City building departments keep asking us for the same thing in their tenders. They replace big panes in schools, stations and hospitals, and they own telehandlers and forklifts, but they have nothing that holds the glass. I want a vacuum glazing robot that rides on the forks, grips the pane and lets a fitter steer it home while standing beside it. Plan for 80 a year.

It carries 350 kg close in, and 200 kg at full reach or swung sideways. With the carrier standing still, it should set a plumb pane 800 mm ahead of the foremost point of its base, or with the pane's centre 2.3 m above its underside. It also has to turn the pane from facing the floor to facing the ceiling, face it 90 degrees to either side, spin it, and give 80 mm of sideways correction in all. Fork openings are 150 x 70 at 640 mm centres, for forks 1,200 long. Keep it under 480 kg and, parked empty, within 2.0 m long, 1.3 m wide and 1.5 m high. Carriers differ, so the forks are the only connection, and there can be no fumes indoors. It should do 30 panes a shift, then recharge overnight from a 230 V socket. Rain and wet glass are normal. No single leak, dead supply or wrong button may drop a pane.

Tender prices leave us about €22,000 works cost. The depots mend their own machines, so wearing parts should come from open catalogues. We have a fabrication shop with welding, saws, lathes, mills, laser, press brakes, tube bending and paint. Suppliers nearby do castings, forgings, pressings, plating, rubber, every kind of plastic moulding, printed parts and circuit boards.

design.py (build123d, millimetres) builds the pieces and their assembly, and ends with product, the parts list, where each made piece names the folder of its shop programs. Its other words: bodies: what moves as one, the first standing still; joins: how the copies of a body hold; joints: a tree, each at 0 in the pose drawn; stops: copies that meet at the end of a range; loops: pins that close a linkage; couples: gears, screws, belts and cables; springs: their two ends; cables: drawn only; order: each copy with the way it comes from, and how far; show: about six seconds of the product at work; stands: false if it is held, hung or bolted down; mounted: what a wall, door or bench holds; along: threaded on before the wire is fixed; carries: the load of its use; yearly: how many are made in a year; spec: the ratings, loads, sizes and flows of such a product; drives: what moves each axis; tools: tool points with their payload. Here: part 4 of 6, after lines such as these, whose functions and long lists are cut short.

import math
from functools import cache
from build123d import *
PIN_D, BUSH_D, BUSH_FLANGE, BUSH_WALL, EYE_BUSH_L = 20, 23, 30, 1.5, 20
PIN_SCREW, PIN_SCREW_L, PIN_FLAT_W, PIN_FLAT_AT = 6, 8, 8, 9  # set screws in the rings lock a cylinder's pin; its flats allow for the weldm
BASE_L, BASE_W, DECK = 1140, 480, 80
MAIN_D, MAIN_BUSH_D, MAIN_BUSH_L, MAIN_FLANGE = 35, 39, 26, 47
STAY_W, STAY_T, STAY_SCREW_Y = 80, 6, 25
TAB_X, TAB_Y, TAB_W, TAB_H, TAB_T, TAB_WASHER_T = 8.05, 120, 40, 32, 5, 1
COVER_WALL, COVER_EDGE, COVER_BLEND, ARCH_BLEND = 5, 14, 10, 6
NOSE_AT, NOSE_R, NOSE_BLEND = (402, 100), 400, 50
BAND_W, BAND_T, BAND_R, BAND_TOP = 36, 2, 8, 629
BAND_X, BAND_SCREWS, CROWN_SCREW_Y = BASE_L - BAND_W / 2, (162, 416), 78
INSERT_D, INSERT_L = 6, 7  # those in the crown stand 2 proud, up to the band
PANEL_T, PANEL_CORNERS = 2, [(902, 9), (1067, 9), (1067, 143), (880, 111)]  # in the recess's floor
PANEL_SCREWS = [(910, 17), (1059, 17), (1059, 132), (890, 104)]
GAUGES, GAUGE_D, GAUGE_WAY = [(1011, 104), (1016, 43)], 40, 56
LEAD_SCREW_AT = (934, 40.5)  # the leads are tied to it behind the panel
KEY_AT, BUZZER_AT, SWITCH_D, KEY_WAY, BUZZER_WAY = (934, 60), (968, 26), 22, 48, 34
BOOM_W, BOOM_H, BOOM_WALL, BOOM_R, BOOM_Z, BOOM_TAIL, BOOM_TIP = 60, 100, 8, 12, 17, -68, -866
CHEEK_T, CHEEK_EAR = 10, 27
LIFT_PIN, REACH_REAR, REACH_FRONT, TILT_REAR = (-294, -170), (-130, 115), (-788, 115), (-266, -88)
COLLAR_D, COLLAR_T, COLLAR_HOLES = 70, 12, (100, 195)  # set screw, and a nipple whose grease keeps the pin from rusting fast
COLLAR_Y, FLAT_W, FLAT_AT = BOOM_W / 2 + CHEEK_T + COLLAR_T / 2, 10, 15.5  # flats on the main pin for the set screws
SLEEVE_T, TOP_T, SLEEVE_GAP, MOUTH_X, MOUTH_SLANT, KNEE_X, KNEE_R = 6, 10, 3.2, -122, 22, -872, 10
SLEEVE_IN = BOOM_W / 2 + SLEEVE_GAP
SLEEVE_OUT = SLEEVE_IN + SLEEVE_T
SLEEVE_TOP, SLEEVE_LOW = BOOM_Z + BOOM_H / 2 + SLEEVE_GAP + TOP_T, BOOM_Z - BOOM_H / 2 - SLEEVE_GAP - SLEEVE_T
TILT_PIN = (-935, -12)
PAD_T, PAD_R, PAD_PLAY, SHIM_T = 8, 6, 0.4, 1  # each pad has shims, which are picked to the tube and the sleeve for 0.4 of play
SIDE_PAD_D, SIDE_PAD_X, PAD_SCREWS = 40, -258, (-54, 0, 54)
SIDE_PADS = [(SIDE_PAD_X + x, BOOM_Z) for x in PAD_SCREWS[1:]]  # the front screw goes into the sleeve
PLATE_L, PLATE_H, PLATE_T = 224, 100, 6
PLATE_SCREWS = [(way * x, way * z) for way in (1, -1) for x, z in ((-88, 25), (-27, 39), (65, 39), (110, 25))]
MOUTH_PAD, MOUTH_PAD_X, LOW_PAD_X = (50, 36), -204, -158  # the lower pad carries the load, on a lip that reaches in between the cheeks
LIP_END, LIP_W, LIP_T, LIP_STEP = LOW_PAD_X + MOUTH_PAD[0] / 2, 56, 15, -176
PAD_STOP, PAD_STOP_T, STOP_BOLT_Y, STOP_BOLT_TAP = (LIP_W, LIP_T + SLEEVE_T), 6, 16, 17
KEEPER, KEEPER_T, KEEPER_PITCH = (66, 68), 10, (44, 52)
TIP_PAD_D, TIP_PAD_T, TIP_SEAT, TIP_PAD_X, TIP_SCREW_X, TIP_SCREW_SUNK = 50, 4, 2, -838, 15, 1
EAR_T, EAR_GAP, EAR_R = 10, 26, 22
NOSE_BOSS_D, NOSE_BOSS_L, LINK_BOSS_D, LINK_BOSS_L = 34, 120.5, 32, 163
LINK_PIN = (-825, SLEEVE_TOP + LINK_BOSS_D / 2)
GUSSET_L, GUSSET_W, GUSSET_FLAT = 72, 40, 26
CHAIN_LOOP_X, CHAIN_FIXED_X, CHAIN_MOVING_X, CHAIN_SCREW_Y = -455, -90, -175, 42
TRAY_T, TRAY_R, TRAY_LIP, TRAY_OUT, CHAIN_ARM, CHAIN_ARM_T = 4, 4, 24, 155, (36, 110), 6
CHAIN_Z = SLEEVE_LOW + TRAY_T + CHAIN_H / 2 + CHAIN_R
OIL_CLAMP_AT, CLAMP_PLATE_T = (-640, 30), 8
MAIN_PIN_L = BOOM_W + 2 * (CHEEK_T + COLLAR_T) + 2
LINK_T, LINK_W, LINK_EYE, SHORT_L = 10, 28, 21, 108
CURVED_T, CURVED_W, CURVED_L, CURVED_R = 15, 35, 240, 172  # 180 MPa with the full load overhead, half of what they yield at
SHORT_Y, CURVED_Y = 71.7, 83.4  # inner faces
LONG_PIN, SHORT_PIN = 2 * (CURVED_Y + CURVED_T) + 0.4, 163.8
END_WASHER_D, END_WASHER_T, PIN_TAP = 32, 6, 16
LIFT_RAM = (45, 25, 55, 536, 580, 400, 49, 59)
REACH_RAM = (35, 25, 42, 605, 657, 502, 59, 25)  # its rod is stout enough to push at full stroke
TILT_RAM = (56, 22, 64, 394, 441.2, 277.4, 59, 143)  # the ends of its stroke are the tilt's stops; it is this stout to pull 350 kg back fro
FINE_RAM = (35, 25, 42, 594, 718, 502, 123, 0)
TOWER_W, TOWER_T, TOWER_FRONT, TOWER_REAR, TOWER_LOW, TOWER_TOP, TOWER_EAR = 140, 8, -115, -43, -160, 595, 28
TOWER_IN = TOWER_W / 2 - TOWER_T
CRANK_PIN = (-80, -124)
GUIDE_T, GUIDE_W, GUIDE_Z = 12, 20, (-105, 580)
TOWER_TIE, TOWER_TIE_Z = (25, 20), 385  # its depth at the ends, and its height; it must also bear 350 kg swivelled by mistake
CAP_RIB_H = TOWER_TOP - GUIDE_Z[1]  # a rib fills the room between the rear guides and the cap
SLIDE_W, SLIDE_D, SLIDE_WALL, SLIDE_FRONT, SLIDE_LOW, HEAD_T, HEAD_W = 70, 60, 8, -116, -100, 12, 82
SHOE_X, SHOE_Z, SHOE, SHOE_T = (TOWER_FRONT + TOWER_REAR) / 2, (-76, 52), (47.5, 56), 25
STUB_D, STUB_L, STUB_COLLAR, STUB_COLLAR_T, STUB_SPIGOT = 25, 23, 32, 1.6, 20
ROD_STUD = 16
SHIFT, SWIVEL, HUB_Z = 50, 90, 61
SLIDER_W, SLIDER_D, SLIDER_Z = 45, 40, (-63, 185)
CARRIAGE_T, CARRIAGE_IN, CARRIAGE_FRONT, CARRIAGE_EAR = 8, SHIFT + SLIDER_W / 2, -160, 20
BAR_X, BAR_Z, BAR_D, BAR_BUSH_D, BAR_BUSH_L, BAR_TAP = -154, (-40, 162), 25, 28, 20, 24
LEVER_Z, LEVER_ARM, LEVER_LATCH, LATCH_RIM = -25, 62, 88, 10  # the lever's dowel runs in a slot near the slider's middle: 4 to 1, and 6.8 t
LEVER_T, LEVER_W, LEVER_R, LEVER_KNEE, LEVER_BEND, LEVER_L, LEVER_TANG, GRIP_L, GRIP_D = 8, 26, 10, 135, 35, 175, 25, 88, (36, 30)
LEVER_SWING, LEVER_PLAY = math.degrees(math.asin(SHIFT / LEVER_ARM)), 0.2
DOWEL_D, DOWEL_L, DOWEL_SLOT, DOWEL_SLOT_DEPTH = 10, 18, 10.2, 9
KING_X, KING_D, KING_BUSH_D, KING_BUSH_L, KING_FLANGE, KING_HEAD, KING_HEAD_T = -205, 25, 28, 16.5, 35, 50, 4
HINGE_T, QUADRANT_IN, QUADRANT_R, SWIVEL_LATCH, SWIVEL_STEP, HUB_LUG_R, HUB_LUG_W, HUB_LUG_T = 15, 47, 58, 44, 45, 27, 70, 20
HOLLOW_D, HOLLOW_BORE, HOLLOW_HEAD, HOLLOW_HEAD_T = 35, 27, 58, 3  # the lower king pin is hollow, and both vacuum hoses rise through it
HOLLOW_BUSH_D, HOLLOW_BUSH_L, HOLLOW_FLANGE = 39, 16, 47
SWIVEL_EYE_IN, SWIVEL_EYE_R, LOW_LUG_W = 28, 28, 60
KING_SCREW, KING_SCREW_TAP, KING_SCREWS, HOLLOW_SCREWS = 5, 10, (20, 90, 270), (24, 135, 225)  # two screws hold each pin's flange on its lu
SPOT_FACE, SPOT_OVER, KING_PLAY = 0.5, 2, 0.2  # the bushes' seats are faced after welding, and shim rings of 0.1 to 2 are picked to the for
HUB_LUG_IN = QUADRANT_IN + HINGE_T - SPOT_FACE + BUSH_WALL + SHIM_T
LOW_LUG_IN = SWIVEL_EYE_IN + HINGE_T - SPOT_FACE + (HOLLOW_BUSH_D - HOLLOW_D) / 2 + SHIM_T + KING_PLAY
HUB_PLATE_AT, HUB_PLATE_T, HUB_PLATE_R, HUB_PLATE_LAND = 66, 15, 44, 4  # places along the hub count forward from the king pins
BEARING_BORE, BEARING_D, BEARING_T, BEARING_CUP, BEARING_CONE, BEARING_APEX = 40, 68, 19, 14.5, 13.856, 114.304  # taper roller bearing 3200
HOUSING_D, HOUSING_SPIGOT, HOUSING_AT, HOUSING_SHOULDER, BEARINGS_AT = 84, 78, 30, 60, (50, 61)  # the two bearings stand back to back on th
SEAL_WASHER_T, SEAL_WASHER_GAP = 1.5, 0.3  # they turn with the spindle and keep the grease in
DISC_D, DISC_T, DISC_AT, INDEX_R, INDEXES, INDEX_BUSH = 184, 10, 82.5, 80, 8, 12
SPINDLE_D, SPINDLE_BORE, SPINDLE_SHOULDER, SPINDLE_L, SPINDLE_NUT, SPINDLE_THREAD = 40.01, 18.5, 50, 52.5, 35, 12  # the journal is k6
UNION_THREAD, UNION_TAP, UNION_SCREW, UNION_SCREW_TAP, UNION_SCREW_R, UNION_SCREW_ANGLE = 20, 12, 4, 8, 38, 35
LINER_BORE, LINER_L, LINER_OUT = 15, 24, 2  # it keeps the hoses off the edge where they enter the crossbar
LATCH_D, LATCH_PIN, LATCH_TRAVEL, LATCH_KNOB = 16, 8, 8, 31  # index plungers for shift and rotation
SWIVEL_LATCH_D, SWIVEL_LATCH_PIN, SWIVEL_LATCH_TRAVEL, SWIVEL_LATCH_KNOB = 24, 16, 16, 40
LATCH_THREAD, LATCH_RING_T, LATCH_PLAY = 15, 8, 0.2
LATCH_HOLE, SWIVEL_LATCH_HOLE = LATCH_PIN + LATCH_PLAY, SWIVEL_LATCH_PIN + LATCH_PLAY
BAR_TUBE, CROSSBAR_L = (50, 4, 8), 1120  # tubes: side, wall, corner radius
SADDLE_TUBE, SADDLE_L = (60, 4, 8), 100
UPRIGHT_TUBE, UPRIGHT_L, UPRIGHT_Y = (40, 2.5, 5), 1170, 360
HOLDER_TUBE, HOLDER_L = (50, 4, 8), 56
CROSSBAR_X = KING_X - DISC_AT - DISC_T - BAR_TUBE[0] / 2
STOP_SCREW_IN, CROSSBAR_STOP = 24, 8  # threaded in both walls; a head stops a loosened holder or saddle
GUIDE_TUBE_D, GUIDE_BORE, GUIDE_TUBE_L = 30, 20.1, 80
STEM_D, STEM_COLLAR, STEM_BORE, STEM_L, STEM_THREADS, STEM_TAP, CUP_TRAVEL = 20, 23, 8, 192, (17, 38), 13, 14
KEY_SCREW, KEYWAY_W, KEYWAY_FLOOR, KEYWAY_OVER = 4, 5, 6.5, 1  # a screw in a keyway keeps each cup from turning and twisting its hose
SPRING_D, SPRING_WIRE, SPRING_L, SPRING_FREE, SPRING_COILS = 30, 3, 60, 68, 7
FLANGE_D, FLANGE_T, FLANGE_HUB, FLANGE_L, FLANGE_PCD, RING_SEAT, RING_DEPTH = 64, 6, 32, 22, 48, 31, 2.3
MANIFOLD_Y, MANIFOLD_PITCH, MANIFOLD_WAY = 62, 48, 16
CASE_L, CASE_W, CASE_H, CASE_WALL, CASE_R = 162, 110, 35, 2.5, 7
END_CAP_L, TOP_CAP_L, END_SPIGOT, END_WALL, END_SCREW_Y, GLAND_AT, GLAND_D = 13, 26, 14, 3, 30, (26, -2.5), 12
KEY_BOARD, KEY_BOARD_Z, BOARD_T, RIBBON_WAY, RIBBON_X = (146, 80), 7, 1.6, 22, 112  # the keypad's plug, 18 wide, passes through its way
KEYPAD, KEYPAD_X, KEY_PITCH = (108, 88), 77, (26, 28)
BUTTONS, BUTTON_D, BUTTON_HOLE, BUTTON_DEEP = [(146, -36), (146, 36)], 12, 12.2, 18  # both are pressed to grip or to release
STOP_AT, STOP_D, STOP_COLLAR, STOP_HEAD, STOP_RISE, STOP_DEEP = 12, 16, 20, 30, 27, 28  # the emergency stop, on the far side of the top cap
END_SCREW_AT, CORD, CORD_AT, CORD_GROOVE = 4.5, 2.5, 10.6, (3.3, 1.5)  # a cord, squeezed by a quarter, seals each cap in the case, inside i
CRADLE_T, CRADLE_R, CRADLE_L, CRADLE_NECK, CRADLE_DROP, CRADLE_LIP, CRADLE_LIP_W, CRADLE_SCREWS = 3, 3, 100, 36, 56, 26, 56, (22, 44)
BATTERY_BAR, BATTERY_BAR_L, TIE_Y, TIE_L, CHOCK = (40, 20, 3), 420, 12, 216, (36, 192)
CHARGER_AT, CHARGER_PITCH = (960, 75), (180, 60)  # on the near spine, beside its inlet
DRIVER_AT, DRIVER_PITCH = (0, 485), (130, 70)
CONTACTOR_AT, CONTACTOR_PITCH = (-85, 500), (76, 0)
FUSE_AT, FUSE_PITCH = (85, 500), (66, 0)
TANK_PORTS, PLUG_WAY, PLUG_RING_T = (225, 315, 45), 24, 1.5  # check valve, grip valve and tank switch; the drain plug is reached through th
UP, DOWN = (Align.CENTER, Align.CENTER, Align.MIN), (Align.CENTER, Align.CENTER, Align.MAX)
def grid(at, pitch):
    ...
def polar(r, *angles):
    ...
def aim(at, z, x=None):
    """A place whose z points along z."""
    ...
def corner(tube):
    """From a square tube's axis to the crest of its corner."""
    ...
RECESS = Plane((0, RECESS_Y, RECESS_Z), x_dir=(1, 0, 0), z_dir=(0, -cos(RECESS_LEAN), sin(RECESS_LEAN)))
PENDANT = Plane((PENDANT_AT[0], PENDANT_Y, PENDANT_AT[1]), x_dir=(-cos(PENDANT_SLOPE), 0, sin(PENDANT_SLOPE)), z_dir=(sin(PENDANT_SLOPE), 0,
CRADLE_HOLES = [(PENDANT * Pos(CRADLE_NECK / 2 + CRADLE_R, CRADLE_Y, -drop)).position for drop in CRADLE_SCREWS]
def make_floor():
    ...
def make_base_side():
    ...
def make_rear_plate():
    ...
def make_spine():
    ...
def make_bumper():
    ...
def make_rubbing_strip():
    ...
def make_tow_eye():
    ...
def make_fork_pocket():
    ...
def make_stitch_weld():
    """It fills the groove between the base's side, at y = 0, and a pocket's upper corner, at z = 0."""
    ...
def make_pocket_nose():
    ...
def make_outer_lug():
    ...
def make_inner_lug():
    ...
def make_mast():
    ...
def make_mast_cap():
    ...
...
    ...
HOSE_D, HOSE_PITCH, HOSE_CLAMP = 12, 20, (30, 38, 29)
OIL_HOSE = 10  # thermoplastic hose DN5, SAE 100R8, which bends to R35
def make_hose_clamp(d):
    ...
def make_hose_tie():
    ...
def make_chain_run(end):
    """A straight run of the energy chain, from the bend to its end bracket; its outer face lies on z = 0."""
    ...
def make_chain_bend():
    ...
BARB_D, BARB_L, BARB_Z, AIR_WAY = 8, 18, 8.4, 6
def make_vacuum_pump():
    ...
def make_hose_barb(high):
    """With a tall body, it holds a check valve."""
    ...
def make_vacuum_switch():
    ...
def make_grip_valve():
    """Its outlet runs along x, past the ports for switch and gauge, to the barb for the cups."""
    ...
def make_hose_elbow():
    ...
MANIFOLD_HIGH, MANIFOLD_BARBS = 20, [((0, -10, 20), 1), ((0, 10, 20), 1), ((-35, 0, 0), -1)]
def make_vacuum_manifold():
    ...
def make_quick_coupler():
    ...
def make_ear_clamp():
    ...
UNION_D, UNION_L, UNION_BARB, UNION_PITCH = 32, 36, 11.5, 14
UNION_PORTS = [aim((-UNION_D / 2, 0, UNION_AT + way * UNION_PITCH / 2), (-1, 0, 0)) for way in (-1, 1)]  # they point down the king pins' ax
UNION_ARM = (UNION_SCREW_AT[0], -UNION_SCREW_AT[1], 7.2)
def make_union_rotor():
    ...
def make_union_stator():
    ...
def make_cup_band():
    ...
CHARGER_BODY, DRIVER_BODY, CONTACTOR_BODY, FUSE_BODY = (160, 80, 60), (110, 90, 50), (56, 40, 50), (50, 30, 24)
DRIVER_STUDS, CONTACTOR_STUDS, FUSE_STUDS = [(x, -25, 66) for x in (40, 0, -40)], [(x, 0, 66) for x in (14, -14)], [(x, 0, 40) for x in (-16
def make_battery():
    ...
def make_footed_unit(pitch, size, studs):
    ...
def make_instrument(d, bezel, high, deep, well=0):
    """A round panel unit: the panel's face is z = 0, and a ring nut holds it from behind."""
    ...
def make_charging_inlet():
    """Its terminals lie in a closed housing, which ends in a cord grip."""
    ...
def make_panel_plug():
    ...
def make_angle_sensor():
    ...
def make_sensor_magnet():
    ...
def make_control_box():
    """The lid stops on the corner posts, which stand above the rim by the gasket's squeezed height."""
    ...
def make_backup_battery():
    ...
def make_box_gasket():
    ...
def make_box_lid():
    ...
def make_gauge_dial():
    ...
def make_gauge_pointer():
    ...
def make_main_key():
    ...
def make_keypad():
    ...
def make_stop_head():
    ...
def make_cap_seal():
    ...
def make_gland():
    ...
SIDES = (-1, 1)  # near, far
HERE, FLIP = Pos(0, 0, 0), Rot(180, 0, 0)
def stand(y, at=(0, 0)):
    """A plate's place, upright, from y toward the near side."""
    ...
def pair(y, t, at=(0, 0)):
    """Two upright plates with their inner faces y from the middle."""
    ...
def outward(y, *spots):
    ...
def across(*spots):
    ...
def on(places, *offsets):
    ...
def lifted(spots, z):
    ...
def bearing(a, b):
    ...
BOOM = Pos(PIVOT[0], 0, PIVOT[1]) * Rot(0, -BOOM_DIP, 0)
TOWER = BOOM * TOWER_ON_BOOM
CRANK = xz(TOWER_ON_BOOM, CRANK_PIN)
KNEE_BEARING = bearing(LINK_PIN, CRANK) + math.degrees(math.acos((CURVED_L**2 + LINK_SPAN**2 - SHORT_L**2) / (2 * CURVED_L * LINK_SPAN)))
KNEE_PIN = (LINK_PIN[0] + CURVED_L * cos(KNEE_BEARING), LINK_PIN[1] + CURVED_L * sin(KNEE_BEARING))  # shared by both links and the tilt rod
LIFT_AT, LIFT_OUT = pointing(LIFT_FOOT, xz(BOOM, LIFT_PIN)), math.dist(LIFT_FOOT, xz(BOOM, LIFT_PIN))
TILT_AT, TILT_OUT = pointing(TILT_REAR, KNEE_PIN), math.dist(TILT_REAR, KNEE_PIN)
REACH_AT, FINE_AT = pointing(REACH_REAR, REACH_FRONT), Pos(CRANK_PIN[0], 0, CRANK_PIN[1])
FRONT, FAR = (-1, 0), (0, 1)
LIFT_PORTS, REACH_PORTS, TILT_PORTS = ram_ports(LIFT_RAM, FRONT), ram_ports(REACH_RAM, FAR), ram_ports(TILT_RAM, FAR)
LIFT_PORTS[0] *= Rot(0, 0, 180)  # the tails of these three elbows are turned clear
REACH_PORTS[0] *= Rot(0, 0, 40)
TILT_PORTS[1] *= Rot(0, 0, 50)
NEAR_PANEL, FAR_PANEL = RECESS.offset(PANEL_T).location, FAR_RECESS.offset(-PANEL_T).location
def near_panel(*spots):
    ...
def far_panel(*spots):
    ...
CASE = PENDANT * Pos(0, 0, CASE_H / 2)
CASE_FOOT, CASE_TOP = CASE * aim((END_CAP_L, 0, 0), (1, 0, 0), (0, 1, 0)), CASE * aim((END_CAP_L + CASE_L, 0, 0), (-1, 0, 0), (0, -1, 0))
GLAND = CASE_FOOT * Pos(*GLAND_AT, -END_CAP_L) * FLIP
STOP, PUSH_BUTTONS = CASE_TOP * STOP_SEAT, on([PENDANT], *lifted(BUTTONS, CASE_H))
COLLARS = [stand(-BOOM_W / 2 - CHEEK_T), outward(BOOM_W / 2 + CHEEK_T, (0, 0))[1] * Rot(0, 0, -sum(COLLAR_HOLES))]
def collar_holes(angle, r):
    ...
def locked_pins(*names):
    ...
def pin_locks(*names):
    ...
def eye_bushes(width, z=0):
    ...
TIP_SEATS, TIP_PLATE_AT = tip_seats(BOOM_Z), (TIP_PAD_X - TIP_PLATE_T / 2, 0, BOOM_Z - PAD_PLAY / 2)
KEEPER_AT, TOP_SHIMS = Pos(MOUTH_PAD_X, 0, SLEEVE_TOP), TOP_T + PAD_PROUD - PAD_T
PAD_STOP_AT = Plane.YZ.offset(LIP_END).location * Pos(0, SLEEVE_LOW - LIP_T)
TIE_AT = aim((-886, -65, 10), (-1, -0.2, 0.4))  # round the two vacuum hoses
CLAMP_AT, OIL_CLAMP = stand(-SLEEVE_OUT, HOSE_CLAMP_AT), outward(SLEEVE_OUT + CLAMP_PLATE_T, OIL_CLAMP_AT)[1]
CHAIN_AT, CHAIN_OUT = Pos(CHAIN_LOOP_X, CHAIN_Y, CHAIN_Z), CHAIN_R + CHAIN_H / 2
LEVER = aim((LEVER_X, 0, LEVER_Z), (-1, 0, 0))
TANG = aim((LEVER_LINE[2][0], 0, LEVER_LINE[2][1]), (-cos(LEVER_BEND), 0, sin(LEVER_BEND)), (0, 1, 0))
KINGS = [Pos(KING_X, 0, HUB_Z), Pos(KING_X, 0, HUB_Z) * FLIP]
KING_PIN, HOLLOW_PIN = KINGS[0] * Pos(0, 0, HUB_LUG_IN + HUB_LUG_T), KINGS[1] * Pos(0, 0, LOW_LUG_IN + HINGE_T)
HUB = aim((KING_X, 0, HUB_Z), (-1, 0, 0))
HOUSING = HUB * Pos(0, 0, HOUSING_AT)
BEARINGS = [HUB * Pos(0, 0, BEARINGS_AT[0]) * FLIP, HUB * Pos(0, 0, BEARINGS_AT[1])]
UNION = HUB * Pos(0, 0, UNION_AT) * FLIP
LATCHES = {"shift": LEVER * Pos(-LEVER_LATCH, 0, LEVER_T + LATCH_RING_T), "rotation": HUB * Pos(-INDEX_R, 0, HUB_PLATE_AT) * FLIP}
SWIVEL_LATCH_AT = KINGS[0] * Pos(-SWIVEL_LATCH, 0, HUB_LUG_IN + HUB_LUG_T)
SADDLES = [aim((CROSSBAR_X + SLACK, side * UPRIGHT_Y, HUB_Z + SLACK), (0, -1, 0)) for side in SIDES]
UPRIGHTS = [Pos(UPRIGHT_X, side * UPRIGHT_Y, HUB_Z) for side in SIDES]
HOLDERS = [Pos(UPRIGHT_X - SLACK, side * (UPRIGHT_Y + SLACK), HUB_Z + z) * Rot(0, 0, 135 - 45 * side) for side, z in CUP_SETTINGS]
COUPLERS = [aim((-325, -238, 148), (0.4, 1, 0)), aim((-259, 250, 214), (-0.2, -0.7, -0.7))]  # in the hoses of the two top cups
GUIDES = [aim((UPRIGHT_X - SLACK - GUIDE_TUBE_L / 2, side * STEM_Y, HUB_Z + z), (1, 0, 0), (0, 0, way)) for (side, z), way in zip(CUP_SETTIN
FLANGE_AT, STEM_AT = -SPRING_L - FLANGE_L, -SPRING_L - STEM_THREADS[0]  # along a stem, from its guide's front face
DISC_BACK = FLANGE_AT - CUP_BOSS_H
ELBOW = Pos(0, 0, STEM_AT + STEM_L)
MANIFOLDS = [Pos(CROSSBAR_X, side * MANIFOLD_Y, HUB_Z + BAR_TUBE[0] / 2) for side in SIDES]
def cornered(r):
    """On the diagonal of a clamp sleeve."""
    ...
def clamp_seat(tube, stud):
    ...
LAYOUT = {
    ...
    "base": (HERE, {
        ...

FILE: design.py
        "Cover insert": outward(BASE_W / 2, (BAND_X, BAND_SCREWS[1])) + [Pos(BAND_X, side * CROWN_SCREW_Y, BAND_TOP) for side in SIDES],
        "Nose screw": [aim((NOSE_AT[0] - NOSE_R, y, NOSE_AT[1]), (-1, 0, 0)) for y in (-TAB_Y, TAB_Y)],
        "Rear band": [aim((BAND_X, 0, 0), (-side, 0, 0), (0, -side, 0)) for side in SIDES],
        "Rear panel": [Plane.YZ.offset(BASE_L).location],
        "Band screw": outward(BASE_W / 2 + BAND_T, *[(BAND_X, z) for z in BAND_SCREWS]) + [Pos(BAND_X, side * y, BAND_TOP + BAND_T) for side in SIDES for y in (STAY_SCREW_Y, CROWN_SCREW_Y)],
        "Instrument panel": [RECESS.location, FAR_PANEL],
        "Panel screw": near_panel(*PANEL_SCREWS, LEAD_SCREW_AT) + far_panel(*PANEL_SCREWS, LEAD_SCREW_AT),
        "Panel nut": on(near_panel(*PANEL_SCREWS) + far_panel(*PANEL_SCREWS), Pos(0, 0, -PANEL_T - COVER_WALL) * FLIP) + on(near_panel(LEAD_SCREW_AT) + far_panel(LEAD_SCREW_AT), Pos(0, 0, -PANEL_T) * FLIP),
        "Gauge case": near_panel(*GAUGES),
        "Gauge dial": near_panel(*lifted(GAUGES, 1)),
        "Gauge pointer": on(near_panel(*lifted(GAUGES, 2)), Rot(0, 0, -45)),
        "Key switch": near_panel(KEY_AT),
        "Main key": near_panel((*KEY_AT, 12)),
        "Buzzer": near_panel(BUZZER_AT),
        "Battery indicator": far_panel(GAUGES[0]),
        "Blanking plug": far_panel(GAUGES[1]),
        "Red lamp": far_panel(KEY_AT),
        "Green lamp": far_panel(BUZZER_AT),
        "Large ring nut": on(near_panel(*GAUGES) + far_panel(*GAUGES), Pos(0, 0, -PANEL_T) * FLIP),
        "Small ring nut": on(near_panel(KEY_AT, BUZZER_AT) + far_panel(KEY_AT, BUZZER_AT), Pos(0, 0, -PANEL_T) * FLIP),
        "Pendant cradle": [PENDANT],
        "Cradle screw": [aim(p - Vector(0, CRADLE_T, 0), (0, -1, 0)) for p in CRADLE_HOLES],
        "Pendant case": [CASE],
        "Pendant foot": [CASE_FOOT],
        "Pendant top": [CASE_TOP],
        "Key board": [PENDANT * Pos(END_CAP_L + CASE_L / 2, 0, KEY_BOARD_Z)],
        "Keypad": [PENDANT * Pos(KEYPAD_X, 0, CASE_H)],
        "Cap seal": on([CASE_FOOT, CASE_TOP], (0, 0, CORD_AT)),
        "Stop button": [STOP],
        "Stop head": [STOP],
        "Stop nut": [STOP * Pos(0, 0, -END_WALL) * FLIP],
        "Push button": PUSH_BUTTONS,
        "Button nut": on(PUSH_BUTTONS, Pos(0, 0, -CASE_WALL) * FLIP),
        "Pendant screw": on([PENDANT], *lifted(END_SCREWS, CASE_H)),
        "Gland": [GLAND],
        "Gland nut": [CASE_FOOT * Pos(*GLAND_AT, END_WALL - END_CAP_L)],
    }),
    "lift barrel": (LIFT_AT, {"Lift barrel": [HERE], "Oil elbow": LIFT_PORTS, "Eye bush": eye_bushes(LIFT_RAM[6])}),
    "lift rod": (LIFT_AT, {"Lift rod": [Pos(0, 0, LIFT_OUT)], "Eye bush": eye_bushes(LIFT_RAM[7], LIFT_OUT)}),
    "boom": (BOOM, {
        "Inner boom": [Pos(0, 0, BOOM_Z)],
        "Cheek": pair(BOOM_W / 2, CHEEK_T),
        "Pivot collar": COLLARS,
        "Tip plate": [aim(TIP_PLATE_AT, (1, 0, 0), (0, 1, 0))],
        "Chain arm": [Pos(0, 0, CHAIN_Z + CHAIN_OUT)],
        "Upper chain run": [CHAIN_AT * Pos(0, 0, CHAIN_OUT) * FLIP],
        "Chain screw": on([HERE], *lifted(chain_screws(CHAIN_FIXED_X), CHAIN_Z + CHAIN_OUT + CHAIN_ARM_T)),
        "Main pin": [stand(0) * Rot(0, 0, COLLAR_HOLES[0])],
        "Sensor magnet": outward(MAIN_PIN_L / 2, (0, 0))[1:],
        "Collar screw": collar_holes(COLLAR_HOLES[0], FLAT_AT + 16),
        "Grease nipple": collar_holes(COLLAR_HOLES[1], COLLAR_D / 2),
        "Tip shim": TIP_SEATS,
        "Tip pad": on(TIP_SEATS, (0, 0, SHIM_T)),
        "Tip screw": on(TIP_SEATS, *lifted(TIP_SCREWS, SHIM_T + TIP_PAD_T - TIP_SCREW_SUNK)),
        "Cheek pin": locked_pins("lift", "reach rear"),
        **pin_locks("lift", "reach rear"),
        "Telescope barrel": [REACH_AT],
        "Oil elbow": on([REACH_AT], *REACH_PORTS),
    }),
    "chain": (BOOM, {"Chain bend": [CHAIN_AT]}),
    "sleeve": (BOOM, {
        "Sleeve belly": [Pos(0, 0, SLEEVE_LOW)],
        "Sleeve side": pair(SLEEVE_IN, SLEEVE_T),
        "Sleeve top": [HERE],
        "Nose boss": [stand(NOSE_BOSS_L / 2, TILT_PIN)],
        "Link boss": [stand(LINK_BOSS_L / 2, LINK_PIN)],
        "Boss bush": outward(NOSE_BOSS_L / 2, TILT_PIN) + outward(LINK_BOSS_L / 2, LINK_PIN),
        "Boss gusset": [Pos(LINK_PIN[0] - GUSSET_FLAT / 2, -SLEEVE_OUT, SLEEVE_TOP) * FLIP, Pos(LINK_PIN[0] - GUSSET_FLAT / 2, SLEEVE_OUT, SLEEVE_TOP - SLEEVE_T)],
        "Reach ear": pair(EAR_GAP / 2, EAR_T),
        "Tilt ear": pair(BOOM_W / 2, EAR_T),
        "Mouth lip": [Pos(0, 0, SLEEVE_LOW - LIP_T)],
        "Side pad": outward(SLEEVE_OUT - SHIM_T - PAD_T, *SIDE_PADS),
        "Side shim": outward(SLEEVE_OUT - SHIM_T, *SIDE_PADS),
        "Pad plate": pair(SLEEVE_OUT, PLATE_T, (SIDE_PAD_X, BOOM_Z)),
        "Plate screw": outward(SLEEVE_OUT + PLATE_T, *[(SIDE_PAD_X + x, BOOM_Z + z) for x, z in PLATE_SCREWS]),
        "Pad screw": outward(SLEEVE_OUT + PLATE_T, *[(SIDE_PAD_X + x, BOOM_Z) for x in PAD_SCREWS]),
        "Mouth pad": [KEEPER_AT * Pos(0, 0, -TOP_SHIMS * SHIM_T - PAD_T), Pos(LOW_PAD_X, 0, SLEEVE_LOW + SHIM_T)],
        "Mouth shim": [*[KEEPER_AT * Pos(0, 0, (k - TOP_SHIMS) * SHIM_T) for k in range(TOP_SHIMS)], Pos(LOW_PAD_X, 0, SLEEVE_LOW)],
        "Pad keeper": [KEEPER_AT],
        "Keeper bolt": on([KEEPER_AT], *lifted(grid((0, 0), KEEPER_PITCH), KEEPER_T)),
        "Pad stop": [PAD_STOP_AT],
        "Stop bolt": on([PAD_STOP_AT], *lifted(STOP_BOLTS, PAD_STOP_T)),
        "Ear pin": locked_pins("reach front"),
        "Cheek pin": locked_pins("tilt"),
        **pin_locks("reach front", "tilt"),
        "Telescope rod": [REACH_AT * Pos(0, 0, math.dist(REACH_REAR, REACH_FRONT))],
        "Hose clamp": [CLAMP_AT],
        "Clamp plate": [OIL_CLAMP * Pos(0, 0, -CLAMP_PLATE_T)],
        "Oil clamp": [OIL_CLAMP],
        "Clamp bolt": on([CLAMP_AT, OIL_CLAMP], (0, 0, HOSE_CLAMP[2])),
        "Chain tray": [HERE],
        "Lower chain run": [CHAIN_AT * Pos(0, 0, -CHAIN_OUT)],
        "Chain screw": on(on([HERE], *lifted(chain_screws(CHAIN_MOVING_X), SLEEVE_LOW)), FLIP),
        "Hose tie": [TIE_AT],
    }),
    "tilt barrel": (BOOM * TILT_AT, {"Tilt barrel": [HERE], "Oil elbow": TILT_PORTS, "Eye bush": eye_bushes(TILT_RAM[6])}),
    "tilt rod": (BOOM * TILT_AT, {"Tilt rod": [Pos(0, 0, TILT_OUT)], "Tilt crosshead": [Pos(0, 0, TILT_OUT)], "Eye bush": eye_bushes(TILT_RAM[7], TILT_OUT)}),
    "curved links": (BOOM, {
        "Curved link": on(pair(CURVED_Y, CURVED_T, LINK_PIN), Rot(0, 0, KNEE_BEARING)),
        "Long pin": across(LINK_PIN, KNEE_PIN),
        "End washer": outward(LONG_PIN / 2, LINK_PIN, KNEE_PIN),
        "End screw": outward(LONG_PIN / 2 + END_WASHER_T, LINK_PIN, KNEE_PIN),
    }),
    "short links": (BOOM, {
        "Short link": on(pair(SHORT_Y, LINK_T, CRANK), Rot(0, 0, bearing(CRANK, KNEE_PIN))),
        "Link bush": [place for side in SIDES for place in (aim((CRANK[0], side * SHORT_Y, CRANK[1]), (0, -side, 0)), aim((KNEE_PIN[0], side * (SHORT_Y + LINK_T), KNEE_PIN[1]), (0, side, 0)))],
    }),
    "tower": (TOWER, {
        "Tower foot": [Pos(TOWER_FRONT, 0, TOWER_LOW)],
        "Tower side": pair(TOWER_IN, TOWER_T),
        "Tower guide": [Pos(x, side * (TOWER_IN - GUIDE_W / 2), GUIDE_Z[0]) for side in SIDES for x in (TOWER_FRONT + GUIDE_T / 2, TOWER_REAR - GUIDE_T / 2)],
        "Tower cap": [Pos(0, 0, TOWER_TOP)],
        "Cap rib": [Pos(TOWER_REAR - GUIDE_T / 2, 0, TOWER_TOP - CAP_RIB_H / 2)],
        "Tower tie": [Pos(TOWER_REAR, 0, TOWER_TIE_Z - TOWER_TIE[1] / 2)],
        "Ear ring": outward(TOWER_W / 2, (0, 0)),
        "Short pin": across((0, 0), CRANK_PIN),
        "End washer": outward(SHORT_PIN / 2, (0, 0), CRANK_PIN),
        "End screw": outward(SHORT_PIN / 2 + END_WASHER_T, (0, 0), CRANK_PIN),
        "Fine-lift barrel": [FINE_AT],
        "Oil fitting": on([FINE_AT], *FINE_PORTS),
        "Burst valve": on([FINE_AT], *BURST_PORTS),
    }),
    "carriage": (TOWER, {
        "Slide": [Pos(SLIDE_FRONT, 0, 0) * Rot(0, 0, -90)],
        "Slide head": [Pos(0, 0, TOWER_TOP)],
        "Shoe stub": outward(SLIDE_W / 2, *[(SHOE_X, z) for z in SHOE_Z]),
        "Shoe": outward(SLIDE_W / 2 + STUB_COLLAR_T, *[(SHOE_X, z) for z in SHOE_Z]),
        "Fine-lift rod": [Pos(CRANK_PIN[0], 0, TOWER_TOP)],
        "Rod nut": [Pos(CRANK_PIN[0], 0, TOWER_TOP + HEAD_T)],
        "Carriage back": [Plane.YZ.offset(SLIDE_FRONT - CARRIAGE_T).location],
        "Carriage side": pair(CARRIAGE_IN, CARRIAGE_T),
        "Guide bar": across(*[(BAR_X, z) for z in BAR_Z]),
        "Bar washer": outward(CARRIAGE_IN + CARRIAGE_T, *[(BAR_X, z) for z in BAR_Z]),
        "Bar bolt": outward(CARRIAGE_IN + CARRIAGE_T + 2.5, *[(BAR_X, z) for z in BAR_Z]),
        "Lever pivot": [LEVER * Pos(0, 0, -LEVER_PLAY)],
    }),
    "slider": (TOWER, {
        "Slider": [Pos(BAR_X, 0, 0)],
        "Slider bush": outward(SLIDER_W / 2 - BAR_BUSH_L, *[(BAR_X, z) for z in BAR_Z]),
        "Grease nipple": [aim((BAR_X - SLIDER_D / 2, 0, z), (-1, 0, 0)) for z in BAR_Z],
        "Swivel quadrant": [KINGS[0] * Pos(0, 0, QUADRANT_IN)],
        "King bush": [KINGS[0] * Pos(0, 0, QUADRANT_IN + HINGE_T - SPOT_FACE)],
        "Swivel eye": [KINGS[1] * Pos(0, 0, SWIVEL_EYE_IN)],
        "Hollow-pin bush": [KINGS[1] * Pos(0, 0, SWIVEL_EYE_IN + HINGE_T - SPOT_FACE)],
    }),
    "lever": (TOWER, {
        "Shift lever": [LEVER],
        "Slider dowel": [LEVER * Pos(LEVER_ARM, 0, 0)],
        "Lever grip": [LEVER * TANG * Pos(0, -LEVER_T / 2, 0)],
        "Latch ring": [LEVER * Pos(-LEVER_LATCH, 0, LEVER_T)],
        "Latch body": [LATCHES["shift"]],
    }),
    "hub": (TOWER, {
        "Hub plate": [HUB * Pos(0, 0, HUB_PLATE_AT)],
        "Hub lug": [KINGS[0] * Pos(0, 0, HUB_LUG_IN)],
        "Lower lug": [KINGS[1] * Pos(0, 0, LOW_LUG_IN)],
        "Hub housing": [HOUSING],
        "Bearing cup": BEARINGS,
        "Grease nipple": [HOUSING * housing_nipple(HOUSING_D / 2)],
        "King pin": [KING_PIN],
        "King shim": [KINGS[0] * Pos(0, 0, HUB_LUG_IN - SHIM_T)],
        "King screw": on([KING_PIN], *lifted(polar(*KING_SCREWS), KING_HEAD_T)),
        "Hollow pin": [HOLLOW_PIN],
        "Hollow-pin shim": [KINGS[1] * Pos(0, 0, LOW_LUG_IN - SHIM_T)],
        "Hollow-pin screw": on([HOLLOW_PIN], *lifted(polar(*HOLLOW_SCREWS), HOLLOW_HEAD_T)),
        "Union stator": [UNION],
        "Union screw": [UNION * Pos(*UNION_ARM)],
        "Ear clamp": on(on([UNION], *UNION_PORTS), (0, 0, UNION_BARB / 2 - 1)),
        "Latch body": [LATCHES["rotation"]],
        "Swivel latch body": [SWIVEL_LATCH_AT],
    }),
    **{f"{name} latch": (TOWER, {"Latch pin": [place]}) for name, place in LATCHES.items()},
    "swivel latch": (TOWER, {"Swivel latch pin": [SWIVEL_LATCH_AT]}),
    "yoke": (TOWER, {
        "Index disc": [HUB * Pos(0, 0, DISC_AT)],
        "Index bush": on([HUB], *lifted(polar(INDEX_R, *range(0, 360, 360 // INDEXES)), DISC_AT)),
        "Spindle": [HUB * Pos(0, 0, DISC_AT)],
        "Bearing cone": BEARINGS,
        "Seal washer": on(BEARINGS, (0, 0, BEARING_T)),
        "Spindle nut": [BEARINGS[0] * Pos(0, 0, BEARING_T + SEAL_WASHER_T)],
        "Union rotor": [UNION],
        "Crossbar": [Pos(CROSSBAR_X, 0, HUB_Z)],
        "Hose liner": [HUB * Pos(0, 0, DISC_AT + DISC_T + BAR_TUBE[1] + LINER_OUT - LINER_L)],
        "Crossbar plug": outward(CROSSBAR_L / 2, (CROSSBAR_X, HUB_Z)),
        "Crossbar stop": [aim((CROSSBAR_X, side * (CROSSBAR_L / 2 - STOP_SCREW_IN), HUB_Z - BAR_TUBE[0] / 2), (0, 0, -1)) for side in SIDES],
        "Vacuum manifold": MANIFOLDS,
        "Manifold screw": on(MANIFOLDS, *lifted(grid((0, 0), (0, MANIFOLD_PITCH)), MANIFOLD_HIGH)),
        "Saddle": SADDLES,
        "Upright": UPRIGHTS,
        "Upright plug": on(UPRIGHTS, (0, 0, UPRIGHT_L / 2), FLIP * Pos(0, 0, UPRIGHT_L / 2)),
        "Stop screw": on(UPRIGHTS, *[aim((UPRIGHT_TUBE[0] / 2, 0, way * (UPRIGHT_L / 2 - STOP_SCREW_IN)), (1, 0, 0)) for way in (1, -1)]),
        "Clamp boss": on(SADDLES, cornered(corner(SADDLE_TUBE))) + on(HOLDERS, cornered(corner(HOLDER_TUBE))),
        "Clamping lever": [saddle * clamp_seat(BAR_TUBE, LEVER_STUD) * Rot(0, 0, turn) for saddle, turn in zip(SADDLES, (180, 0))],
        "Cup holder": HOLDERS,
        "Stem guide": GUIDES,
        "Key screw": on(GUIDES, aim((GUIDE_TUBE_D / 2, 0, GUIDE_TUBE_L / 2), (1, 0, 0))),
        "Star knob": on(HOLDERS, clamp_seat(UPRIGHT_TUBE, KNOB_STUD)),
        "Knob stud": on(HOLDERS, clamp_seat(UPRIGHT_TUBE, KNOB_STUD)),
        "Quick coupler": COUPLERS,
        "Cup spring": on(GUIDES, (0, 0, -SPRING_L)),
    }),

    **{f"cup {k}": (TOWER * guide, {
        "Cup stem": [Pos(0, 0, STEM_AT)],
        "Stem nut": [Pos(0, 0, GUIDE_TUBE_L)],
        "Lock nut": [Pos(0, 0, GUIDE_TUBE_L + NUTS[STEM_D][1])],
        "Hose elbow": [ELBOW],
        "Ear clamp": [ELBOW * aim((BARB_L, 0, BARB_Z), (1, 0, 0))],
        "Cup flange": [Pos(0, 0, FLANGE_AT)],
        "Cup O-ring": [Pos(0, 0, FLANGE_AT + RING_DEPTH / 2)],
        "Cup screw": on([HERE], *lifted(polar(FLANGE_PCD / 2, *range(45, 360, 90)), FLANGE_AT + FLANGE_T)),
        "Cup disc": [Pos(0, 0, DISC_BACK)],
        "Cup seal": [Pos(0, 0, DISC_BACK)],
        "Cup band": [Pos(0, 0, DISC_BACK - 0.5) * Rot(0, 0, -90)],
    }) for k, guide in enumerate(GUIDES, 1)},
}

PLACES, BODIES = {}, {}
for body, (frame, pieces) in LAYOUT.items():
    for name, places in pieces.items():
        for place in places:
            PLACES.setdefault(name, []).append(frame * place)
            BODIES.setdefault(body, []).append(f"{name}-{len(PLACES[name])}")


def placed(name, piece):
    return [place * piece for place in PLACES[name]]


if __name__ == "__main__":
    assembly = Compound(children=[
        *placed("Floor", make_floor()),  # Floor
        *placed("Base side", make_base_side()),  # Base side
        *placed("Rear plate", make_rear_plate()),  # Rear plate
        *placed("Spine", make_spine()),  # Spine
        *placed("Bumper", make_bumper()),  # Bumper
        *placed("Rubbing strip", make_rubbing_strip()),  # Rubbing strip
        *placed("Tow eye", make_tow_eye()),  # Tow eye
        *placed("Fork pocket", make_fork_pocket()),  # Fork pocket
        *placed("Stitch weld", make_stitch_weld()),  # Stitch weld
        *placed("Pocket nose", make_pocket_nose()),  # Pocket nose
        *placed("Outer lug", make_outer_lug()),  # Outer lug
        *placed("Inner lug", make_inner_lug()),  # Inner lug
        *placed("Fork bolt", make_fork_bolt()),  # Fork bolt
        *placed("Spring cotter", make_spring_cotter()),  # Spring cotter
        *placed("Mast", make_mast()),  # Mast
        *placed("Mast cap", make_mast_cap()),  # Mast cap
        *placed("Mast boss", make_mast_boss()),  # Mast boss
        *placed("Mast bush", make_flanged_bush(MAIN_D, MAIN_BUSH_D, MAIN_BUSH_L, MAIN_FLANGE)),  # Mast bush
        *placed("Mast stay", make_mast_stay()),  # Mast stay
        *placed("Service plate", make_service_plate()),  # Service plate
        *placed("Sensor bracket", make_sensor_bracket()),  # Sensor bracket
        *placed("Bracket screw", make_button_screw(5, 8)),  # Bracket screw
        *placed("Angle sensor", make_angle_sensor()),  # Angle sensor
        *placed("Sensor screw", make_button_screw(4, 10)),  # Sensor screw
        *placed("Cover tab", make_cover_tab()),  # Cover tab
        *placed("Tab washer", make_sleeve(10, 5.3, TAB_WASHER_T)),  # Tab washer
        *placed("Battery chock", make_battery_chock()),  # Battery chock
        *placed("Battery", make_battery()),  # Battery
        *placed("Battery bar", make_battery_bar()),  # Battery bar
        *placed("Tie rod", make_rod(8, TIE_L, DOWN)),  # Tie rod
        *placed("Tie spacer", make_tie_spacer()),  # Tie spacer
        *placed("Tie nut", make_nut(8)),  # Tie nut
        *placed("Power pack", make_power_pack()),  # Power pack
        *placed("Pack screw", make_socket_screw(8, 12)),  # Pack screw
        *placed("Valve bank", make_valve_bank()),  # Valve bank
        *placed("Valve screw", make_socket_screw(8, 60)),  # Valve screw
        *placed("Vacuum pump", make_vacuum_pump()),  # Vacuum pump
        *placed("Charger", make_footed_unit(CHARGER_PITCH, CHARGER_BODY, [])),  # Charger
        *placed("Motor controller", make_footed_unit(DRIVER_PITCH, DRIVER_BODY, DRIVER_STUDS)),  # Motor controller
        *placed("Contactor", make_footed_unit(CONTACTOR_PITCH, CONTACTOR_BODY, CONTACTOR_STUDS)),  # Contactor
        *placed("Main fuse", make_footed_unit(FUSE_PITCH, FUSE_BODY, FUSE_STUDS)),  # Main fuse
        *placed("Floor screw", make_socket_screw(6, 12)),  # Floor screw
        *placed("Charger screw", make_socket_screw(6, 12)),  # Charger screw
        *placed("Service screw", make_socket_screw(6, 12)),  # Service screw
        *placed("Earth screw", make_socket_screw(6, 8)),  # Earth screw
        *placed("Tank foot", make_tank_foot()),  # Tank foot
        *placed("Tank shell", make_tank_shell()),  # Tank shell
        *placed("Tank lid", make_tank_lid()),  # Tank lid
        *placed("Tank screw", make_socket_screw(6, 16)),  # Tank screw
        *placed("Plug ring", make_sleeve(18, 13.5, PLUG_RING_T)),  # Plug ring
        *placed("Drain plug", make_drain_plug()),  # Drain plug
        *placed("Check valve", make_hose_barb(28)),  # Check valve
        *placed("Vacuum switch", make_vacuum_switch()),  # Vacuum switch
        *placed("Tank switch", make_vacuum_switch()),  # Tank switch
        *placed("Grip valve", make_grip_valve()),  # Grip valve
        *placed("Gauge barb", make_hose_barb(6)),  # Gauge barb
        *placed("Gauge coupler", make_quick_coupler()),  # Gauge coupler
        *placed("Control box", make_control_box()),  # Control box
        *placed("Box screw", make_socket_screw(5, 12)),  # Box screw
        *placed("Control board", make_control_board()),  # Control board
        *placed("Board screw", make_socket_screw(3, 6)),  # Board screw
        *placed("Back-up battery", make_backup_battery()),  # Back-up battery
        *placed("Box gland", make_gland()),  # Box gland
        *placed("Box gland nut", make_nut(GLAND_D)),  # Box gland nut
        *placed("Box gasket", make_box_gasket()),  # Box gasket
        *placed("Box lid", make_box_lid()),  # Box lid
        *placed("Lid screw", make_pan_screw(4, 20)),  # Lid screw
        *placed("Panel plug", make_panel_plug()),  # Panel plug
        *placed("Foot pin", make_foot_pin()),  # Foot pin
        *placed("Pin ring", make_pin_ring()),  # Pin ring
        *placed("Pin screw", make_set_screw(PIN_SCREW, PIN_SCREW_L)),  # Pin screw
        *placed("Cover", make_cover()),  # Cover
        *placed("Cover insert", make_sleeve(INSERT_D, 5, INSERT_L, DOWN)),  # Cover insert
        *placed("Nose screw", make_button_screw(5, 12)),  # Nose screw
        *placed("Rear band", make_rear_band()),  # Rear band
        *placed("Rear panel", make_rear_panel()),  # Rear panel
        *placed("Band screw", make_button_screw(5, 8)),  # Band screw
        *placed("Instrument panel", make_instrument_panel()),  # Instrument panel
        *placed("Panel screw", make_pan_screw(4, 12)),  # Panel screw
        *placed("Panel nut", make_nut(4)),  # Panel nut
        *placed("Gauge case", make_instrument(GAUGE_D, 46, 5, 30, 4)),  # Gauge case
        *placed("Gauge dial", make_gauge_dial()),  # Gauge dial
        *placed("Gauge pointer", make_gauge_pointer()),  # Gauge pointer
        *placed("Key switch", make_instrument(SWITCH_D, 30, 12, 45)),  # Key switch
        *placed("Main key", make_main_key()),  # Main key
        *placed("Buzzer", make_instrument(SWITCH_D, 29, 14, 35)),  # Buzzer
        *placed("Battery indicator", make_instrument(GAUGE_D, 46, 5, 30, 1)),  # Battery indicator
        *placed("Charging inlet", make_charging_inlet()),  # Charging inlet
        *placed("Inlet nut", make_sleeve(50, GAUGE_D, 6)),  # Inlet nut
        *placed("Blanking plug", make_instrument(GAUGE_D, 46, 3, 16)),  # Blanking plug
        *placed("Red lamp", make_instrument(SWITCH_D, 29, 12, 35)),  # Red lamp
        *placed("Green lamp", make_instrument(SWITCH_D, 29, 12, 35)),  # Green lamp
        *placed("Large ring nut", make_sleeve(50, GAUGE_D, 6)),  # Large ring nut
        *placed("Small ring nut", make_sleeve(30, SWITCH_D, 6)),  # Small ring nut
        *placed("Pendant cradle", make_pendant_cradle()),  # Pendant cradle
        *placed("Cradle screw", make_button_screw(5, 8)),  # Cradle screw
        *placed("Pendant case", make_pendant_case()),  # Pendant case
        *placed("Pendant foot", make_pendant_foot()),  # Pendant foot
        *placed("Pendant top", make_pendant_top()),  # Pendant top
        *placed("Key board", make_key_board()),  # Key board
        *placed("Keypad", make_keypad()),  # Keypad
        *placed("Cap seal", make_cap_seal()),  # Cap seal
        *placed("Stop button", make_instrument(STOP_D, STOP_COLLAR, 5, STOP_DEEP, 4)),  # Stop button
        *placed("Stop head", make_stop_head()),  # Stop head
        *placed("Stop nut", make_sleeve(STOP_COLLAR, STOP_D, 4)),  # Stop nut
        *placed("Push button", make_instrument(BUTTON_D, 17, 3, BUTTON_DEEP)),  # Push button
        *placed("Button nut", make_sleeve(16, BUTTON_D, 2.5)),  # Button nut
        *placed("Pendant screw", make_pan_screw(2.9, 9.5)),  # Pendant screw
        *placed("Gland", make_gland()),  # Gland
        *placed("Gland nut", make_nut(GLAND_D)),  # Gland nut
        *placed("Lift barrel", make_barrel(LIFT_RAM, FRONT)),  # Lift barrel
        *placed("Oil elbow", make_oil_elbow()),  # Oil elbow
        *placed("Eye bush", make_sleeve(BUSH_D, PIN_D, EYE_BUSH_L)),  # Eye bush
        *placed("Lift rod", make_ram_rod(LIFT_RAM)),  # Lift rod
        *placed("Inner boom", make_inner_boom()),  # Inner boom
        *placed("Cheek", make_cheek()),  # Cheek
        *placed("Pivot collar", make_pivot_collar()),  # Pivot collar
        *placed("Tip plate", make_tip_plate()),  # Tip plate
        *placed("Chain arm", make_chain_arm()),  # Chain arm
        *placed("Upper chain run", make_chain_run(CHAIN_FIXED_X)),  # Upper chain run
        *placed("Chain bend", make_chain_bend()),  # Chain bend
        *placed("Lower chain run", make_chain_run(CHAIN_MOVING_X)),  # Lower chain run
        *placed("Chain tray", make_chain_tray()),  # Chain tray
        *placed("Chain screw", make_button_screw(4, 12)),  # Chain screw
        *placed("Main pin", make_main_pin()),  # Main pin
        *placed("Sensor magnet", make_sensor_magnet()),  # Sensor magnet
        *placed("Collar screw", make_set_screw(8, 16)),  # Collar screw
        *placed("Grease nipple", make_grease_nipple()),  # Grease nipple
        *placed("Tip pad", make_tip_pad()),  # Tip pad
        *placed("Tip shim", make_tip_shim()),  # Tip shim
        *placed("Tip screw", make_countersunk_screw(4, 10)),  # Tip screw
        *placed("Cheek pin", make_cheek_pin()),  # Cheek pin
        *placed("Telescope barrel", make_barrel(REACH_RAM, FAR)),  # Telescope barrel
        *placed("Sleeve belly", make_sleeve_belly()),  # Sleeve belly
        *placed("Sleeve side", make_sleeve_side()),  # Sleeve side
        *placed("Sleeve top", make_sleeve_top()),  # Sleeve top
        *placed("Nose boss", make_nose_boss()),  # Nose boss
        *placed("Link boss", make_link_boss()),  # Link boss
        *placed("Boss bush", make_flanged_bush(PIN_D, BUSH_D, 21.5, BUSH_FLANGE)),  # Boss bush
        *placed("Boss gusset", make_boss_gusset()),  # Boss gusset
        *placed("Reach ear", make_reach_ear()),  # Reach ear
        *placed("Tilt ear", make_tilt_ear()),  # Tilt ear
        *placed("Mouth lip", make_mouth_lip()),  # Mouth lip
        *placed("Side pad", make_side_pad()),  # Side pad
        *placed("Side shim", make_side_shim()),  # Side shim
        *placed("Pad plate", make_pad_plate()),  # Pad plate
        *placed("Plate screw", make_button_screw(6, 12)),  # Plate screw
        *placed("Pad screw", make_button_screw(4, 12)),  # Pad screw
        *placed("Mouth pad", make_mouth_pad()),  # Mouth pad
        *placed("Mouth shim", make_mouth_shim()),  # Mouth shim
        *placed("Pad keeper", make_pad_keeper()),  # Pad keeper
        *placed("Keeper bolt", make_hex_bolt(6, 20)),  # Keeper bolt
        *placed("Pad stop", make_pad_stop()),  # Pad stop
        *placed("Stop bolt", make_hex_bolt(8, 20)),  # Stop bolt
        *placed("Ear pin", make_ear_pin()),  # Ear pin
        *placed("Telescope rod", make_ram_rod(REACH_RAM)),  # Telescope rod
        *placed("Hose clamp", make_hose_clamp(HOSE_D)),  # Hose clamp
        *placed("Oil clamp", make_hose_clamp(OIL_HOSE)),  # Oil clamp
        *placed("Clamp plate", make_clamp_plate()),  # Clamp plate
        *placed("Clamp bolt", make_hex_bolt(6, 35)),  # Clamp bolt
        *placed("Hose tie", make_hose_tie()),  # Hose tie
        *placed("Tilt barrel", make_barrel(TILT_RAM, FAR)),  # Tilt barrel
        *placed("Tilt rod", make_ram_rod(TILT_RAM)),  # Tilt rod
        *placed("Tilt crosshead", make_tilt_crosshead()),  # Tilt crosshead
        *placed("Curved link", make_curved_link()),  # Curved link
        *placed("Long pin", make_long_pin()),  # Long pin
        *placed("End washer", make_end_washer()),  # End washer
        *placed("End screw", make_countersunk_screw(6, 16)),  # End screw
        *placed("Short link", make_short_link()),  # Short link
        *placed("Link bush", make_flanged_bush(PIN_D, BUSH_D, 11.5, BUSH_FLANGE)),  # Link bush
        *placed("Tower foot", make_tower_foot()),  # Tower foot
        *placed("Tower side", make_tower_side()),  # Tower side
        *placed("Tower guide", make_tower_guide()),  # Tower guide
        *placed("Tower cap", make_tower_cap()),  # Tower cap
        *placed("Cap rib", make_cap_rib()),  # Cap rib
        *placed("Tower tie", make_tower_tie()),  # Tower tie
        *placed("Ear ring", make_ear_ring()),  # Ear ring
        *placed("Short pin", make_short_pin()),  # Short pin
        *placed("Fine-lift barrel", make_barrel(FINE_RAM)),  # Fine-lift barrel
        *placed("Oil fitting", make_oil_fitting()),  # Oil fitting
        *placed("Burst valve", make_burst_valve()),  # Burst valve
        *placed("Slide", make_slide()),  # Slide
        *placed("Slide head", make_slide_head()),  # Slide head
        *placed("Shoe stub", make_shoe_stub()),  # Shoe stub
        *placed("Shoe", make_shoe()),  # Shoe
        *placed("Fine-lift rod", make_ram_rod(FINE_RAM)),  # Fine-lift rod
        *placed("Rod nut", make_nut(ROD_STUD)),  # Rod nut
        *placed("Carriage back", make_carriage_back()),  # Carriage back
        *placed("Carriage side", make_carriage_side()),  # Carriage side
        *placed("Guide bar", make_guide_bar()),  # Guide bar
        *placed("Bar washer", make_sleeve(30, 10.5, 2.5)),  # Bar washer
        *placed("Bar bolt", make_hex_bolt(10, 20)),  # Bar bolt
        *placed("Lever pivot", make_shoulder_screw()),  # Lever pivot
        *placed("Slider", make_slider()),  # Slider
        *placed("Slider bush", make_sleeve(BAR_BUSH_D, BAR_D, BAR_BUSH_L)),  # Slider bush
        *placed("Slider dowel", make_rod(DOWEL_D, DOWEL_L, UP)),  # Slider dowel
        *placed("Swivel quadrant", make_swivel_quadrant()),  # Swivel quadrant
        *placed("King bush", make_flanged_bush(KING_D, KING_BUSH_D, KING_BUSH_L, KING_FLANGE)),  # King bush
        *placed("Swivel eye", make_swivel_eye()),  # Swivel eye
        *placed("Hollow-pin bush", make_flanged_bush(HOLLOW_D, HOLLOW_BUSH_D, HOLLOW_BUSH_L, HOLLOW_FLANGE)),  # Hollow-pin bush
        *placed("Shift lever", make_shift_lever()),  # Shift lever
        *placed("Lever grip", make_lever_grip()),  # Lever grip
        *placed("Latch ring", make_sleeve(22, LATCH_D + 0.2, LATCH_RING_T)),  # Latch ring
        *placed("Latch body", make_latch_body(LATCH_D, LATCH_PIN, LATCH_THREAD)),  # Latch body
        *placed("Hub plate", make_hub_plate()),  # Hub plate
        *placed("Hub lug", make_hub_lug()),  # Hub lug
        *placed("Lower lug", make_lower_lug()),  # Lower lug
        *placed("Hub housing", make_hub_housing()),  # Hub housing
        *placed("Bearing cup", make_bearing_cup()),  # Bearing cup
        *placed("Bearing cone", make_bearing_cone()),  # Bearing cone
        *placed("Seal washer", make_seal_washer()),  # Seal washer
        *placed("King pin", make_king_pin()),  # King pin
        *placed("King shim", make_sleeve(KING_FLANGE, KING_D, SHIM_T)),  # King shim
        *placed("King screw", make_socket_screw(KING_SCREW, 12)),  # King screw
        *placed("Hollow pin", make_hollow_pin()),  # Hollow pin
        *placed("Hollow-pin shim", make_sleeve(45, HOLLOW_D, SHIM_T)),  # Hollow-pin shim
        *placed("Hollow-pin screw", make_button_screw(KING_SCREW, 16)),  # Hollow-pin screw
        *placed("Union stator", make_union_stator()),  # Union stator
        *placed("Union screw", make_socket_screw(UNION_SCREW, 25)),  # Union screw
        *placed("Ear clamp", make_ear_clamp()),  # Ear clamp
        *placed("Latch pin", make_latch_pin(LATCH_PIN, LATCH_THREAD, LATCH_TRAVEL, LATCH_KNOB)),  # Latch pin
        *placed("Swivel latch body", make_latch_body(SWIVEL_LATCH_D, SWIVEL_LATCH_PIN, HUB_LUG_T)),  # Swivel latch body
        *placed("Swivel latch pin", make_latch_pin(SWIVEL_LATCH_PIN, HUB_LUG_T, SWIVEL_LATCH_TRAVEL, SWIVEL_LATCH_KNOB)),  # Swivel latch pin
        *placed("Index disc", make_index_disc()),  # Index disc
        *placed("Index bush", make_sleeve(INDEX_BUSH + 0.02, LATCH_HOLE, DISC_T)),  # Index bush
        *placed("Spindle", make_spindle()),  # Spindle
        *placed("Spindle nut", make_spindle_nut()),  # Spindle nut
        *placed("Union rotor", make_union_rotor()),  # Union rotor
        *placed("Crossbar", make_crossbar()),  # Crossbar
        *placed("Hose liner", make_sleeve(SPINDLE_BORE + 0.08, LINER_BORE, LINER_L)),  # Hose liner
        *placed("Crossbar plug", make_tube_plug(BAR_TUBE)),  # Crossbar plug
        *placed("Crossbar stop", make_hex_bolt(CROSSBAR_STOP, BAR_TUBE[0])),  # Crossbar stop
        *placed("Vacuum manifold", make_vacuum_manifold()),  # Vacuum manifold
        *placed("Manifold screw", make_socket_screw(4, 25)),  # Manifold screw
        *placed("Saddle", make_saddle()),  # Saddle
        *placed("Upright", make_upright()),  # Upright
        *placed("Upright plug", make_tube_plug(UPRIGHT_TUBE)),  # Upright plug
        *placed("Stop screw", make_hex_bolt(5, 40)),  # Stop screw
        *placed("Clamp boss", make_clamp_boss()),  # Clamp boss
        *placed("Clamping lever", make_clamping_lever()),  # Clamping lever
        *placed("Cup holder", make_cup_holder()),  # Cup holder
        *placed("Stem guide", make_stem_guide()),  # Stem guide
        *placed("Key screw", make_button_screw(KEY_SCREW, 8)),  # Key screw
        *placed("Star knob", make_star_knob()),  # Star knob
        *placed("Knob stud", make_knob_stud()),  # Knob stud
        *placed("Quick coupler", make_quick_coupler()),  # Quick coupler
        *placed("Cup spring", make_cup_spring()),  # Cup spring
        *placed("Cup stem", make_cup_stem()),  # Cup stem
        *placed("Stem nut", make_nut(STEM_D)),  # Stem nut
        *placed("Lock nut", make_nut(STEM_D)),  # Lock nut
        *placed("Hose elbow", make_hose_elbow()),  # Hose elbow
        *placed("Cup flange", make_cup_flange()),  # Cup flange
        *placed("Cup O-ring", make_o_ring()),  # Cup O-ring
        *placed("Cup screw", make_socket_screw(6, 14)),  # Cup screw
        *placed("Cup disc", make_cup_disc()),  # Cup disc
        *placed("Cup seal", make_cup_seal()),  # Cup seal
        *placed("Cup band", make_cup_band()),  # Cup band
    ])

STEEL, SHEET, SHAFT, ACETAL = "structural steel S355", "mild steel S235", "hardened shaft steel", "acetal (POM)"
BLUE, GREEN, ZINC, BLACK, CLEAR_HOSE = "#14549c paint", "#8fc43a plastic", "zinc steel", "black plastic", "#b9bcc4 plastic"
